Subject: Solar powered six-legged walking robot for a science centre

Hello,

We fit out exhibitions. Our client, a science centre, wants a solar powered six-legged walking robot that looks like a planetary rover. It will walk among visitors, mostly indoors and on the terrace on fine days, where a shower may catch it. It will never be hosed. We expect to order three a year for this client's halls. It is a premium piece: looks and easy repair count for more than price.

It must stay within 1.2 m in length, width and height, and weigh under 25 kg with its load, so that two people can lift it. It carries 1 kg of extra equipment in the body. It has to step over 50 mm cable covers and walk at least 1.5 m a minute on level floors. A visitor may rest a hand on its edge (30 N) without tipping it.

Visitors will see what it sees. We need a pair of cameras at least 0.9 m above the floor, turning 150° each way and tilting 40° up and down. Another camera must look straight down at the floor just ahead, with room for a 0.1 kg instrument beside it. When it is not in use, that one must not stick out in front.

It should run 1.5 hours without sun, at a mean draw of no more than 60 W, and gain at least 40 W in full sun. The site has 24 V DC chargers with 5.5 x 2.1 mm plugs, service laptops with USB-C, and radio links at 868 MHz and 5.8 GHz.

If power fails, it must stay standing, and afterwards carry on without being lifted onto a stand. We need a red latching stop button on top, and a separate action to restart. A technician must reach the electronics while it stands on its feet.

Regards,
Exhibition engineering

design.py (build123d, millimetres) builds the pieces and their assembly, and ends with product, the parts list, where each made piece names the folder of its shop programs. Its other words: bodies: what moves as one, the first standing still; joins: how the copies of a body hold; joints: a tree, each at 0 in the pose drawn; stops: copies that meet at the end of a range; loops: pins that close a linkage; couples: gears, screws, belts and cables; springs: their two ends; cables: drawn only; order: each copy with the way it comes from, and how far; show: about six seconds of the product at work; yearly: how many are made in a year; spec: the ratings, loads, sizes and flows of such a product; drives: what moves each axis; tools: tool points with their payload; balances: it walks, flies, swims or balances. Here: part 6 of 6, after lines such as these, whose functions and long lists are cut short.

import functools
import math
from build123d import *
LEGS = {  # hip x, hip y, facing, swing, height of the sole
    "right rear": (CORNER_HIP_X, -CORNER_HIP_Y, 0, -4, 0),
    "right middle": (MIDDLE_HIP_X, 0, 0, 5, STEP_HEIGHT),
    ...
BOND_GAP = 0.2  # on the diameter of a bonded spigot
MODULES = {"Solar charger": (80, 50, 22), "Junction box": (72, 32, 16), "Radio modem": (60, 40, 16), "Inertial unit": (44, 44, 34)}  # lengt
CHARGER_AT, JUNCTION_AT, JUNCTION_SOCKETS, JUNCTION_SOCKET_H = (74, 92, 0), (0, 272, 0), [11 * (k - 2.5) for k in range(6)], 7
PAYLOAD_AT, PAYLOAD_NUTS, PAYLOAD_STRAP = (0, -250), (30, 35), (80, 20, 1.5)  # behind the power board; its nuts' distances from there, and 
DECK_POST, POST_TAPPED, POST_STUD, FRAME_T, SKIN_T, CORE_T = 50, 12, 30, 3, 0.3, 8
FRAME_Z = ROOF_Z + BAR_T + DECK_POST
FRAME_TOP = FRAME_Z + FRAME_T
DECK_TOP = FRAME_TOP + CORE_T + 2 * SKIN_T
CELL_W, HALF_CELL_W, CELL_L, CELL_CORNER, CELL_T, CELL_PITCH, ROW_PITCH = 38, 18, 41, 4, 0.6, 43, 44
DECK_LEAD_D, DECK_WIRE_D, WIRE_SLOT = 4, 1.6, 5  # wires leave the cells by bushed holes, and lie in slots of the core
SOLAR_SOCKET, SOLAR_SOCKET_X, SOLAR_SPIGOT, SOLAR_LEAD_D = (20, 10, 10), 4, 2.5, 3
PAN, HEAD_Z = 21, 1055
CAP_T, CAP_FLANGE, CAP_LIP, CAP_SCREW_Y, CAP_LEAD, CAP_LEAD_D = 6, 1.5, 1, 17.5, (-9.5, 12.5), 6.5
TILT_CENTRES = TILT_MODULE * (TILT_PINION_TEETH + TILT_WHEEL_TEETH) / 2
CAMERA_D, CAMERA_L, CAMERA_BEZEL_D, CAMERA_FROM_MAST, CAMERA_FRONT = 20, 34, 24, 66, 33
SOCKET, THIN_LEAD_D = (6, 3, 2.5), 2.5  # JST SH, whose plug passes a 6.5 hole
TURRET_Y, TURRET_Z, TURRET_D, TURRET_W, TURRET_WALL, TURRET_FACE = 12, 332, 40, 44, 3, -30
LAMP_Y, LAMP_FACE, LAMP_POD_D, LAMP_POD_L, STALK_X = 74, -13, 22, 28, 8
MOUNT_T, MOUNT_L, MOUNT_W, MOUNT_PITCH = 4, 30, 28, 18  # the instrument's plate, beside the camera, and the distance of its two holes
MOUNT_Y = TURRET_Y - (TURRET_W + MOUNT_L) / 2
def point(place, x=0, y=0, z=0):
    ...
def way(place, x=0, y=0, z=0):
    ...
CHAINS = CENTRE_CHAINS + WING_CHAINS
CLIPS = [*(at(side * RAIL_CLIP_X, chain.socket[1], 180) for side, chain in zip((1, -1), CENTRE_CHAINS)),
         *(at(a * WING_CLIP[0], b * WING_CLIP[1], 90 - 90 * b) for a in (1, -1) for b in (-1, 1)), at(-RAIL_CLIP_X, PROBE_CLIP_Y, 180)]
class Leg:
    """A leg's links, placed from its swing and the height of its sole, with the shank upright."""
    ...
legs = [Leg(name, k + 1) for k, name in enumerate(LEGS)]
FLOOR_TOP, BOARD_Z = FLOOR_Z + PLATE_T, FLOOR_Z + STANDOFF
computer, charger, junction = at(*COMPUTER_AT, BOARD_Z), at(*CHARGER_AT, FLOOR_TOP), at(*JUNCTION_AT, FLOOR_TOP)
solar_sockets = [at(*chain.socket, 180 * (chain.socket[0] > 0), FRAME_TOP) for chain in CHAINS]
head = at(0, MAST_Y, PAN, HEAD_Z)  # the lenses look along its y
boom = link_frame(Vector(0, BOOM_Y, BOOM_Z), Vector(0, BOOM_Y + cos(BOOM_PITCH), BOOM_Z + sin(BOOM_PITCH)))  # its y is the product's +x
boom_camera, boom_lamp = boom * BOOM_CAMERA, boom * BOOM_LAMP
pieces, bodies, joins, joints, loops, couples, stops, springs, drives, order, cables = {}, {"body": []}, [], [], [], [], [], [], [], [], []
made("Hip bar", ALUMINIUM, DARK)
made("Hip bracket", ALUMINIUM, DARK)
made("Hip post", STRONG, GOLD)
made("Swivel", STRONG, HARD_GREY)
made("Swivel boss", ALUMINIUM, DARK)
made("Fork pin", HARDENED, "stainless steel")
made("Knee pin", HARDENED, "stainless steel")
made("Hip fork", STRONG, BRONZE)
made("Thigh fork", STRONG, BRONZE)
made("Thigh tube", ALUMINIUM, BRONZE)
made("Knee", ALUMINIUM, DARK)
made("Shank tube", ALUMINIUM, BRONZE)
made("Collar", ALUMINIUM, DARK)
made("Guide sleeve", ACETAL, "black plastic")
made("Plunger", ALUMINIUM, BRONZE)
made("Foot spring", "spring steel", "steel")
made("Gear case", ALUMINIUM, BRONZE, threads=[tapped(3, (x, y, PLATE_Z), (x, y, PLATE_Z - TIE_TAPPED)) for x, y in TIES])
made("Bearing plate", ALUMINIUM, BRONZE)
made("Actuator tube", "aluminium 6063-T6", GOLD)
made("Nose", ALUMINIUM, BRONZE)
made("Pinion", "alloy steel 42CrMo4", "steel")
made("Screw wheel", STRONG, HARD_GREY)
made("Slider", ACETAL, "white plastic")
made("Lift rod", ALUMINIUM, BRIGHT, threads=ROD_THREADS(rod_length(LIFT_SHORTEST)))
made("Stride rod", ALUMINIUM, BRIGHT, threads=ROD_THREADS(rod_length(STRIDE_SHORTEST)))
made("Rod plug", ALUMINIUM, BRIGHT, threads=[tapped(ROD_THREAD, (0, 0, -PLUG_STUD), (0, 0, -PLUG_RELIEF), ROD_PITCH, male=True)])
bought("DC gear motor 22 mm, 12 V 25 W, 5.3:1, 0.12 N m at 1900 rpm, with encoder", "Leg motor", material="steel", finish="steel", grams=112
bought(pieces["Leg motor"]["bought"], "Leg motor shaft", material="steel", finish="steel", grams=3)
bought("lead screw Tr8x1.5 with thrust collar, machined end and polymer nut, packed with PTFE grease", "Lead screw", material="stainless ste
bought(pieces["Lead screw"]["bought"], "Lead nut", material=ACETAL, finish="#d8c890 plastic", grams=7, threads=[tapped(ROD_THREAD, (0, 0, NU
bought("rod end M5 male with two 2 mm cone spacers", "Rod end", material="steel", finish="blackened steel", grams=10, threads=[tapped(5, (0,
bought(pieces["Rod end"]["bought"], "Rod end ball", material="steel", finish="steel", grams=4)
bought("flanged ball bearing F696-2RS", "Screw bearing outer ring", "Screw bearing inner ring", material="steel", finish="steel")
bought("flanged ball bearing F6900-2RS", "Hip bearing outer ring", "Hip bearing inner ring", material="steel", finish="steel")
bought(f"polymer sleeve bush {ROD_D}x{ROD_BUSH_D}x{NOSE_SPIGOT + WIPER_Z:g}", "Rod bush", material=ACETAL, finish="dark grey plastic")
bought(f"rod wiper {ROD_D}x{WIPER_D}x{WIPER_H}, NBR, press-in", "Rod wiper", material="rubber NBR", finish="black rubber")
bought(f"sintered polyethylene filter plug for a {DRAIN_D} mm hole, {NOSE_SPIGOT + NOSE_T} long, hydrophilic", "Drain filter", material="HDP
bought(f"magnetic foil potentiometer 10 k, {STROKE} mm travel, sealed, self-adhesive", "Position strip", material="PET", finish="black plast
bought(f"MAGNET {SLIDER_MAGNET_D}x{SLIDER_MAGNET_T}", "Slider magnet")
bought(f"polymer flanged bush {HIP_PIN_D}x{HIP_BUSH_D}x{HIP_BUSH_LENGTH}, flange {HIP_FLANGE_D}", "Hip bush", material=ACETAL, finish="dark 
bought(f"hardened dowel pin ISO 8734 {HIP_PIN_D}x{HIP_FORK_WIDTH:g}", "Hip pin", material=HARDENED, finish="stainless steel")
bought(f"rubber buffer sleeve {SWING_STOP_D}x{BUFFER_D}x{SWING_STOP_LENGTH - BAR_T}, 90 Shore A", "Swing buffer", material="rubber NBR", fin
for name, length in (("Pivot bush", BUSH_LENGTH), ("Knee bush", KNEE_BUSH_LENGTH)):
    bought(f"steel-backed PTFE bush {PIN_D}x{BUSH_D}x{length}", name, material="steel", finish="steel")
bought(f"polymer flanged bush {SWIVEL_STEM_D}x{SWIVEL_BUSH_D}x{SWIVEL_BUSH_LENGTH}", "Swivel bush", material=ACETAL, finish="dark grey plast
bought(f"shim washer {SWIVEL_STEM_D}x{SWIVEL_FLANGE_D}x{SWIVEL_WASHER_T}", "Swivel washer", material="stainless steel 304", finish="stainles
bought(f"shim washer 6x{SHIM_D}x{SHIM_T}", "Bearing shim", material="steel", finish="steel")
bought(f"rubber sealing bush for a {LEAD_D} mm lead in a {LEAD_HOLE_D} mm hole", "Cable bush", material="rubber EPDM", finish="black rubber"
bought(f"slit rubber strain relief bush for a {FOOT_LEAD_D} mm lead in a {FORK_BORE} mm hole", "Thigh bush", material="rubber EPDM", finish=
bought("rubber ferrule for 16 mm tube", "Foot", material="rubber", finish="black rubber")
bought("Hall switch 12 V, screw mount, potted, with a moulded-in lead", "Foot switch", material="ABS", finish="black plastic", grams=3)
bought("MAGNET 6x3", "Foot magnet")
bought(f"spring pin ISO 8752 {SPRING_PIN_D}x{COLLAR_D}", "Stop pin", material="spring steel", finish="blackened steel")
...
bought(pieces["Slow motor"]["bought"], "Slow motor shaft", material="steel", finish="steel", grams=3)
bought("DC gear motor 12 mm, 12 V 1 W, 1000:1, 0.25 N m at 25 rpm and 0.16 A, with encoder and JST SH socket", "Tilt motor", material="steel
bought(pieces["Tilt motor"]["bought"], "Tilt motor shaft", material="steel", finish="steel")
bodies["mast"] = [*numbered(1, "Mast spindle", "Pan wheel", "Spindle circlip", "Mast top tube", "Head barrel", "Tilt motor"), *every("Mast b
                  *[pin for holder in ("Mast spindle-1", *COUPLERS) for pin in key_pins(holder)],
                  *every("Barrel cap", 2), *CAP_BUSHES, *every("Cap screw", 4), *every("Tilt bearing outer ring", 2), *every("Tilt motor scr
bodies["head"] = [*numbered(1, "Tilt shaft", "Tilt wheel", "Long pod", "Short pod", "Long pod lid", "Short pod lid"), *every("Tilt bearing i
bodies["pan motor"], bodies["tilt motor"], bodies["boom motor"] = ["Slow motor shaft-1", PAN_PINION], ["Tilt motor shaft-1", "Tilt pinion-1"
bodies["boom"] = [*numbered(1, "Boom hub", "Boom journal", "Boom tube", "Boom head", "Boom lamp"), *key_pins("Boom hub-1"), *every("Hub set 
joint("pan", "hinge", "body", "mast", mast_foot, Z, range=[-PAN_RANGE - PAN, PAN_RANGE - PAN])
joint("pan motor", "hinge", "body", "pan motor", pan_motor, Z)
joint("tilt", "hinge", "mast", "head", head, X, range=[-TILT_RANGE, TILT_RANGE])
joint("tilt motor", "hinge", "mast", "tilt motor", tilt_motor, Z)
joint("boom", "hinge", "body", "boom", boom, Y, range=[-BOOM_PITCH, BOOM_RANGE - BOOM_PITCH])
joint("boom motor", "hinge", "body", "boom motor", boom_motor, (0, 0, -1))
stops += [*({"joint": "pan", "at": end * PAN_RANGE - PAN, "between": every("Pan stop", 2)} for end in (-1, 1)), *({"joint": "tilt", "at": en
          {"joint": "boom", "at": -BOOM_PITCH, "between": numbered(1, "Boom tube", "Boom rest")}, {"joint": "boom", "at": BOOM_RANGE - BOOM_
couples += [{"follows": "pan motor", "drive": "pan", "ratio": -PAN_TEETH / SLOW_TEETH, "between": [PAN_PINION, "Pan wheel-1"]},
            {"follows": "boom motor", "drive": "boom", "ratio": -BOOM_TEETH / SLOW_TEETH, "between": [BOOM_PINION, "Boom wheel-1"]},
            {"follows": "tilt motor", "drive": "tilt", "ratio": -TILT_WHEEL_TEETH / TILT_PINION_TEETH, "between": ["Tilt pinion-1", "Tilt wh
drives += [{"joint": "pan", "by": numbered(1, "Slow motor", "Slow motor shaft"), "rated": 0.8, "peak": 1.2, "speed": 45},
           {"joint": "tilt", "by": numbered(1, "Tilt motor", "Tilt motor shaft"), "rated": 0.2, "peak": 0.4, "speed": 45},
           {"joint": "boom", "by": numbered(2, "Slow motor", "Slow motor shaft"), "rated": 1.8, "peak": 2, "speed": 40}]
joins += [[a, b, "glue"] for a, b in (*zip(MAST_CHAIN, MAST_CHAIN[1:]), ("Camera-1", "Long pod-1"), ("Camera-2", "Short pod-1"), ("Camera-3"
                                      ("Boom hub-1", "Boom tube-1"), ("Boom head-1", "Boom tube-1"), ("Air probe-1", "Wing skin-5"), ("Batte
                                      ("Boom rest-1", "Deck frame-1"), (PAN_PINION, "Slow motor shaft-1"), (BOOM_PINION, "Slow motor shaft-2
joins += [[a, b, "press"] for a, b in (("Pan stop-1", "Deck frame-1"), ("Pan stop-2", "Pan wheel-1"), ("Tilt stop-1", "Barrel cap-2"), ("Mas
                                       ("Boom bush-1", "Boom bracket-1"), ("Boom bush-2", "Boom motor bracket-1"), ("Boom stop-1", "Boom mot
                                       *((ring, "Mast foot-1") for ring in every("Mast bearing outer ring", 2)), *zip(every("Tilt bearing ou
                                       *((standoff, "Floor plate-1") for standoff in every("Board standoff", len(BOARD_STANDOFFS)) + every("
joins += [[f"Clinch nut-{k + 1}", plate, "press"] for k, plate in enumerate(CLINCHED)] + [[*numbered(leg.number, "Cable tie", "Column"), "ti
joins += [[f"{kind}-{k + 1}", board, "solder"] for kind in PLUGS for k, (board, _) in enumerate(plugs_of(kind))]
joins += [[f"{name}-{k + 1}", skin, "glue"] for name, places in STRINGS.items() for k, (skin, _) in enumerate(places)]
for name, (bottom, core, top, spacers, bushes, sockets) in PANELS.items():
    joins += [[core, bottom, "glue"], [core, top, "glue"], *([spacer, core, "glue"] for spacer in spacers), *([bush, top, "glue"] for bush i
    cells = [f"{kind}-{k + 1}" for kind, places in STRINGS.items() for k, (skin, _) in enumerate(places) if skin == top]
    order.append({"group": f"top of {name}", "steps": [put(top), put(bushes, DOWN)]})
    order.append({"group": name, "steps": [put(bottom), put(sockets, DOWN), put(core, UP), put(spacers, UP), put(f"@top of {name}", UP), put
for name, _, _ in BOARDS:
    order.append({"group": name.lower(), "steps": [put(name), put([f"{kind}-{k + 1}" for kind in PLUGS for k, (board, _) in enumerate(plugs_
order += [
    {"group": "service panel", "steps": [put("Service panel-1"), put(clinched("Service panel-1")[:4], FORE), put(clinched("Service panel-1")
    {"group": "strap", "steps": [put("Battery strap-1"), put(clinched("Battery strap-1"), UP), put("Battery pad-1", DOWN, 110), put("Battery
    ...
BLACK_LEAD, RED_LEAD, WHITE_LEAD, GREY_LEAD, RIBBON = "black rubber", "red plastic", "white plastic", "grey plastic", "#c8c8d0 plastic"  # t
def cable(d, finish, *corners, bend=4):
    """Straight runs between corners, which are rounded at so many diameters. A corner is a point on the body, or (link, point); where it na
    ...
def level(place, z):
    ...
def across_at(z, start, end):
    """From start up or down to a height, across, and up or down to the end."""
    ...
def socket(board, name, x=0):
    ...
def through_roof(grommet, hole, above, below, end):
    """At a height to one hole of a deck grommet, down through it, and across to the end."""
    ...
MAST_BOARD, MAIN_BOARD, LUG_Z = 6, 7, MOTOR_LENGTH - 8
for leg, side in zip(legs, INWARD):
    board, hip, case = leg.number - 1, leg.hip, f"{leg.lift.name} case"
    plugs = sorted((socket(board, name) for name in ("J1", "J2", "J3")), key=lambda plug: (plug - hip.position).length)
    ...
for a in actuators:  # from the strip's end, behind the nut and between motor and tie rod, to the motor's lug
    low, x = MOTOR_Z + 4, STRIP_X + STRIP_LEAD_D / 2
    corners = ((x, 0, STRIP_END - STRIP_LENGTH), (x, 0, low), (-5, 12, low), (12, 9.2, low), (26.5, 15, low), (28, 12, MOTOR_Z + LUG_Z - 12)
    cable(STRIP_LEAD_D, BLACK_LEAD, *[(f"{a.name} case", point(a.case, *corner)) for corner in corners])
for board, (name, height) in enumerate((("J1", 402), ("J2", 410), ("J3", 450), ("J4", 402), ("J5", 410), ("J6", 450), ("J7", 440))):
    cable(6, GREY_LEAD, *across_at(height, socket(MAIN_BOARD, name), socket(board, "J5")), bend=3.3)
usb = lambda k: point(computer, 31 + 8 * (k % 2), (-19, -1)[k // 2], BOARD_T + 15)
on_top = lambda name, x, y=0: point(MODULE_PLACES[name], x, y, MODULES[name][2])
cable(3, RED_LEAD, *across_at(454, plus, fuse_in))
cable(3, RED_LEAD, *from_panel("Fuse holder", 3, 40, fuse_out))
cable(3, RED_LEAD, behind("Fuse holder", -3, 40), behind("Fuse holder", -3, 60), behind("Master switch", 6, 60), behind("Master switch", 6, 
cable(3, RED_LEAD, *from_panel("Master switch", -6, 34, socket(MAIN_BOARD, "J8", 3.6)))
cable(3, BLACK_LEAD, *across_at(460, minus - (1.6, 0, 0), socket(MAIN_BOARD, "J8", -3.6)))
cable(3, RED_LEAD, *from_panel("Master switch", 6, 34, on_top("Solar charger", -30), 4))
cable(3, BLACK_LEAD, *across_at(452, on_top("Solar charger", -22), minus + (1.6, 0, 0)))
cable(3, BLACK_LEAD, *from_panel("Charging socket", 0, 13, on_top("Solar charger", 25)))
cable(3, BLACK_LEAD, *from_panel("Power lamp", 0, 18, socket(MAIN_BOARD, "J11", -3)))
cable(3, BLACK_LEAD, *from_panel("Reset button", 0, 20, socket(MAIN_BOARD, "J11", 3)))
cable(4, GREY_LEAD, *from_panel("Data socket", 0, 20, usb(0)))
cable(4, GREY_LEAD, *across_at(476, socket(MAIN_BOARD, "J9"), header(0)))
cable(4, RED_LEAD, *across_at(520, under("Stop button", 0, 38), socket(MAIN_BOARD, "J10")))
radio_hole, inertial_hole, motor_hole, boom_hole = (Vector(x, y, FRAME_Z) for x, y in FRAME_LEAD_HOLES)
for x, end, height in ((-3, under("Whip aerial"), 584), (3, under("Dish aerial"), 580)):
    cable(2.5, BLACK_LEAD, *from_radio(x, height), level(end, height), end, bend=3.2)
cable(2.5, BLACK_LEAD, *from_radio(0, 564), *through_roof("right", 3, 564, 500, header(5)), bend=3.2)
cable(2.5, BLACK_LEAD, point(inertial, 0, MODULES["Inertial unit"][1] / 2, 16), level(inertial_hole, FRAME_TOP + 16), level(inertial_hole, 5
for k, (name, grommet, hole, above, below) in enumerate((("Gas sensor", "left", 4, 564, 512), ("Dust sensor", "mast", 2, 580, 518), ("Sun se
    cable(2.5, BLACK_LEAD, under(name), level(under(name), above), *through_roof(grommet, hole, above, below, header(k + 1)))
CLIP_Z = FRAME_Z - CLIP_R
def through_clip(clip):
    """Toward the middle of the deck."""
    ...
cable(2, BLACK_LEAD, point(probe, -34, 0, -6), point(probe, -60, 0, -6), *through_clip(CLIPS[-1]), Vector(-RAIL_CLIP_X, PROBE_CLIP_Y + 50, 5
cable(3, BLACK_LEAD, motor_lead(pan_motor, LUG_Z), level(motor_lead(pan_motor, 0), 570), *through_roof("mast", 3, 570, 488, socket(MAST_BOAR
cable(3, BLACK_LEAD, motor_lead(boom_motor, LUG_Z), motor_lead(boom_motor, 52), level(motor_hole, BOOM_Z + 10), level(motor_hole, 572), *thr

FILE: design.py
down_the_mast = lambda x, y, hole, height, end: (("mast", point(head, x, y, -70)), level(point(head, x, y), FRAME_Z - 14), *through_roof("mast", hole, 564, height, end))
for side, hole, plug, height in ((1, 0, usb(1), 524), (-1, 4, usb(2), 530)):
    cable(2.5, BLACK_LEAD, *[("head", point(head, side * x, y, z)) for x, y, z in ((CAMERA_FROM_MAST, CAMERA_FRONT - CAMERA_L, 0), (CAMERA_FROM_MAST, -CAP_LEAD[1], 0))], ("head", "mast", point(head, side * 42, -CAP_LEAD[1], CAP_LEAD[0])),
          ("mast", point(head, side * 7, -CAP_LEAD[1], CAP_LEAD[0])), *down_the_mast(side * 2.5, -1.5, hole, height, plug), bend=3.2)
cable(2.5, BLACK_LEAD, *[("mast", point(head, *p)) for p in ((-9, 4.2, TILT_CENTRES - 4.2), (-9, 11.5, 3), (-8, 11.5, -14))], *down_the_mast(0, 2.8, 1, 521, socket(MAST_BOARD, "J2")))
lamp_wire = lambda k: [*[point(boom, x, y, TURRET_Z + k) for x, y in ((LAMP_FACE + 8, LAMP_Y), (STALK_X, LAMP_Y), (STALK_X, TURRET_Y + 2))], *[point(boom, k, -1, z) for z in (TURRET_Z - 18, 250)]]
for d, start, x, hole, end in ((3, [point(boom_camera, -SOCKET[0] / 2, 0, 0.9 - CAMERA_L), *[point(boom, 3, 2.5, z) for z in (TURRET_Z - 18, 250)]], 1.8, 0, usb(3)),
                               (1.5, lamp_wire(0.8), -0.6, 3, socket(MAST_BOARD, "J4", -2.5)), (1.5, lamp_wire(-0.8), -2.2, 4, socket(MAST_BOARD, "J4", 2.5))):
    aside = Vector(0, x, 0)
    loop = [Vector(p) + aside for p in ((22, 258, 628), (84, 298, 628), (86, 308, 700))]
    cable(d, WHITE_LEAD, *[("boom", p) for p in (*start, point(boom, x, 0, 104))], ("boom", point(boom, x, 22, 62)), ("boom", "body", loop[0]), *loop[1:], level(boom_hole + aside, 700), level(boom_hole + aside, 578 + 2 * x),
          *through_roof("front", hole, 578 + 2 * x, 470 + 2 * x, end), bend=22 / d)

# The cells: ribbons lie on top and wires in the core, so a panel has no lead but the one that is plugged into its socket.
for chain in CHAINS:
    for run in chain.runs:
        for before, after in zip(run, run[1:]):
            cable(0.6, RIBBON, *[Vector(*end, DECK_TOP + CELL_T + 0.3) for end in (before.plus, after.minus)])
    cable(DECK_WIRE_D, BLACK_LEAD, Vector(*chain.socket, DECK_TOP), Vector(*chain.socket, FRAME_TOP + SOLAR_SPIGOT))
    for wire in chain.wires:
        in_core = [Vector(*place, FRAME_TOP + SKIN_T + 1) for place in wire]
        if wire[-1] == chain.socket:
            in_core[-1] += (in_core[-2] - in_core[-1]).normalized() * (DECK_LEAD_D - BOND_GAP) / 2
        else:
            in_core.append(Vector(*wire[-1], DECK_TOP))
        cable(DECK_WIRE_D, RED_LEAD, Vector(*wire[0], DECK_TOP), *in_core, bend=3)
SOLAR_WAYS = (("right", 4, 572, 3), ("left", 2, 572, 2), ("right", 0, 576, 4), ("right", 1, 572, 5), ("left", 1, 578, 1), ("left", 0, 570, 0))  # grommet, its hole, height above the roof, socket of the junction box
for k, (plug, clip, (grommet, hole, above, number)) in enumerate(zip(solar_sockets, CLIPS, SOLAR_WAYS)):
    start, (outside, inside) = point(plug, SOLAR_SOCKET_X + SOLAR_SOCKET[0] / 2, 0, CLIP_Z - FRAME_TOP), through_clip(clip)
    end = point(junction, JUNCTION_SOCKETS[number], 0, MODULES["Junction box"][2] + JUNCTION_SOCKET_H)
    cable(SOLAR_LEAD_D, BLACK_LEAD, start, start + way(plug, x=1) * 15, outside, inside, level(inside, above), *through_roof(grommet, hole, above, 532 - 4 * (k % 3), end))
cable(4, BLACK_LEAD, *across_at(430, on_top("Junction box", 0, -11), on_top("Solar charger", 0)))

SHOW_SWING, SHOW_LIFT = 13, 70


def stance(first_tripod, second_tripod, **more):
    """Actuator travels for the two tripods, each given as (how far forward, how high)."""
    move = {}
    for leg in legs:
        forward, high = first_tripod if LEGS[leg.name][4] else second_tripod
        then = Leg(leg.name, leg.number, (forward * SHOW_SWING * (1 if LEGS[leg.name][2] == 0 else -1), high * SHOW_LIFT))
        move.update({a.name: round(b.out - a.out, 2) for a, b in zip((leg.lift, *leg.strides), (then.lift, *then.strides))})
    return {**move, **more}


def seconds(before, after):
    """What the slowest drive needs for a move."""
    return math.ceil(10 * max(abs(after[drive["joint"]] - before.get(drive["joint"], 0)) / drive["speed"] for drive in drives)) / 10


moves = [stance((1, 0), (-1, 0), pan=45, tilt=25, boom=10), stance((0, 0), (0, 1), pan=-15, tilt=5, boom=-5), stance((-1, 0), (1, 0), pan=-75, tilt=-10, boom=-25), stance((0, 1), (0, 0), pan=-PAN, tilt=-35, boom=-42)]
show = [{"move": after, "seconds": seconds(before, after)} for before, after in zip([{}, *moves], moves)]

product = {
    "name": "Solar powered walking robot (hexapod)",
    "yearly": 3,
    "pieces": pieces,
    "bodies": bodies,
    "joins": joins,
    "joints": joints,
    "loops": loops,
    "couples": couples,
    "stops": stops,
    "springs": springs,
    "drives": drives,
    "tools": [{"on": "Boom head-1", "at": list(point(boom, -MOUNT_T / 2, MOUNT_Y, TURRET_Z)), "payload_kg": 0.1}, {"on": "Floor plate-1", "at": [*PAYLOAD_AT, FLOOR_TOP], "payload_kg": 1}],
    "balances": True,
    "cables": cables,
    "order": order,
    "show": show,
    "spec": {"grams": 19000, "volts": 12.8, "watts": 60, "run_hours": 1.5},
}
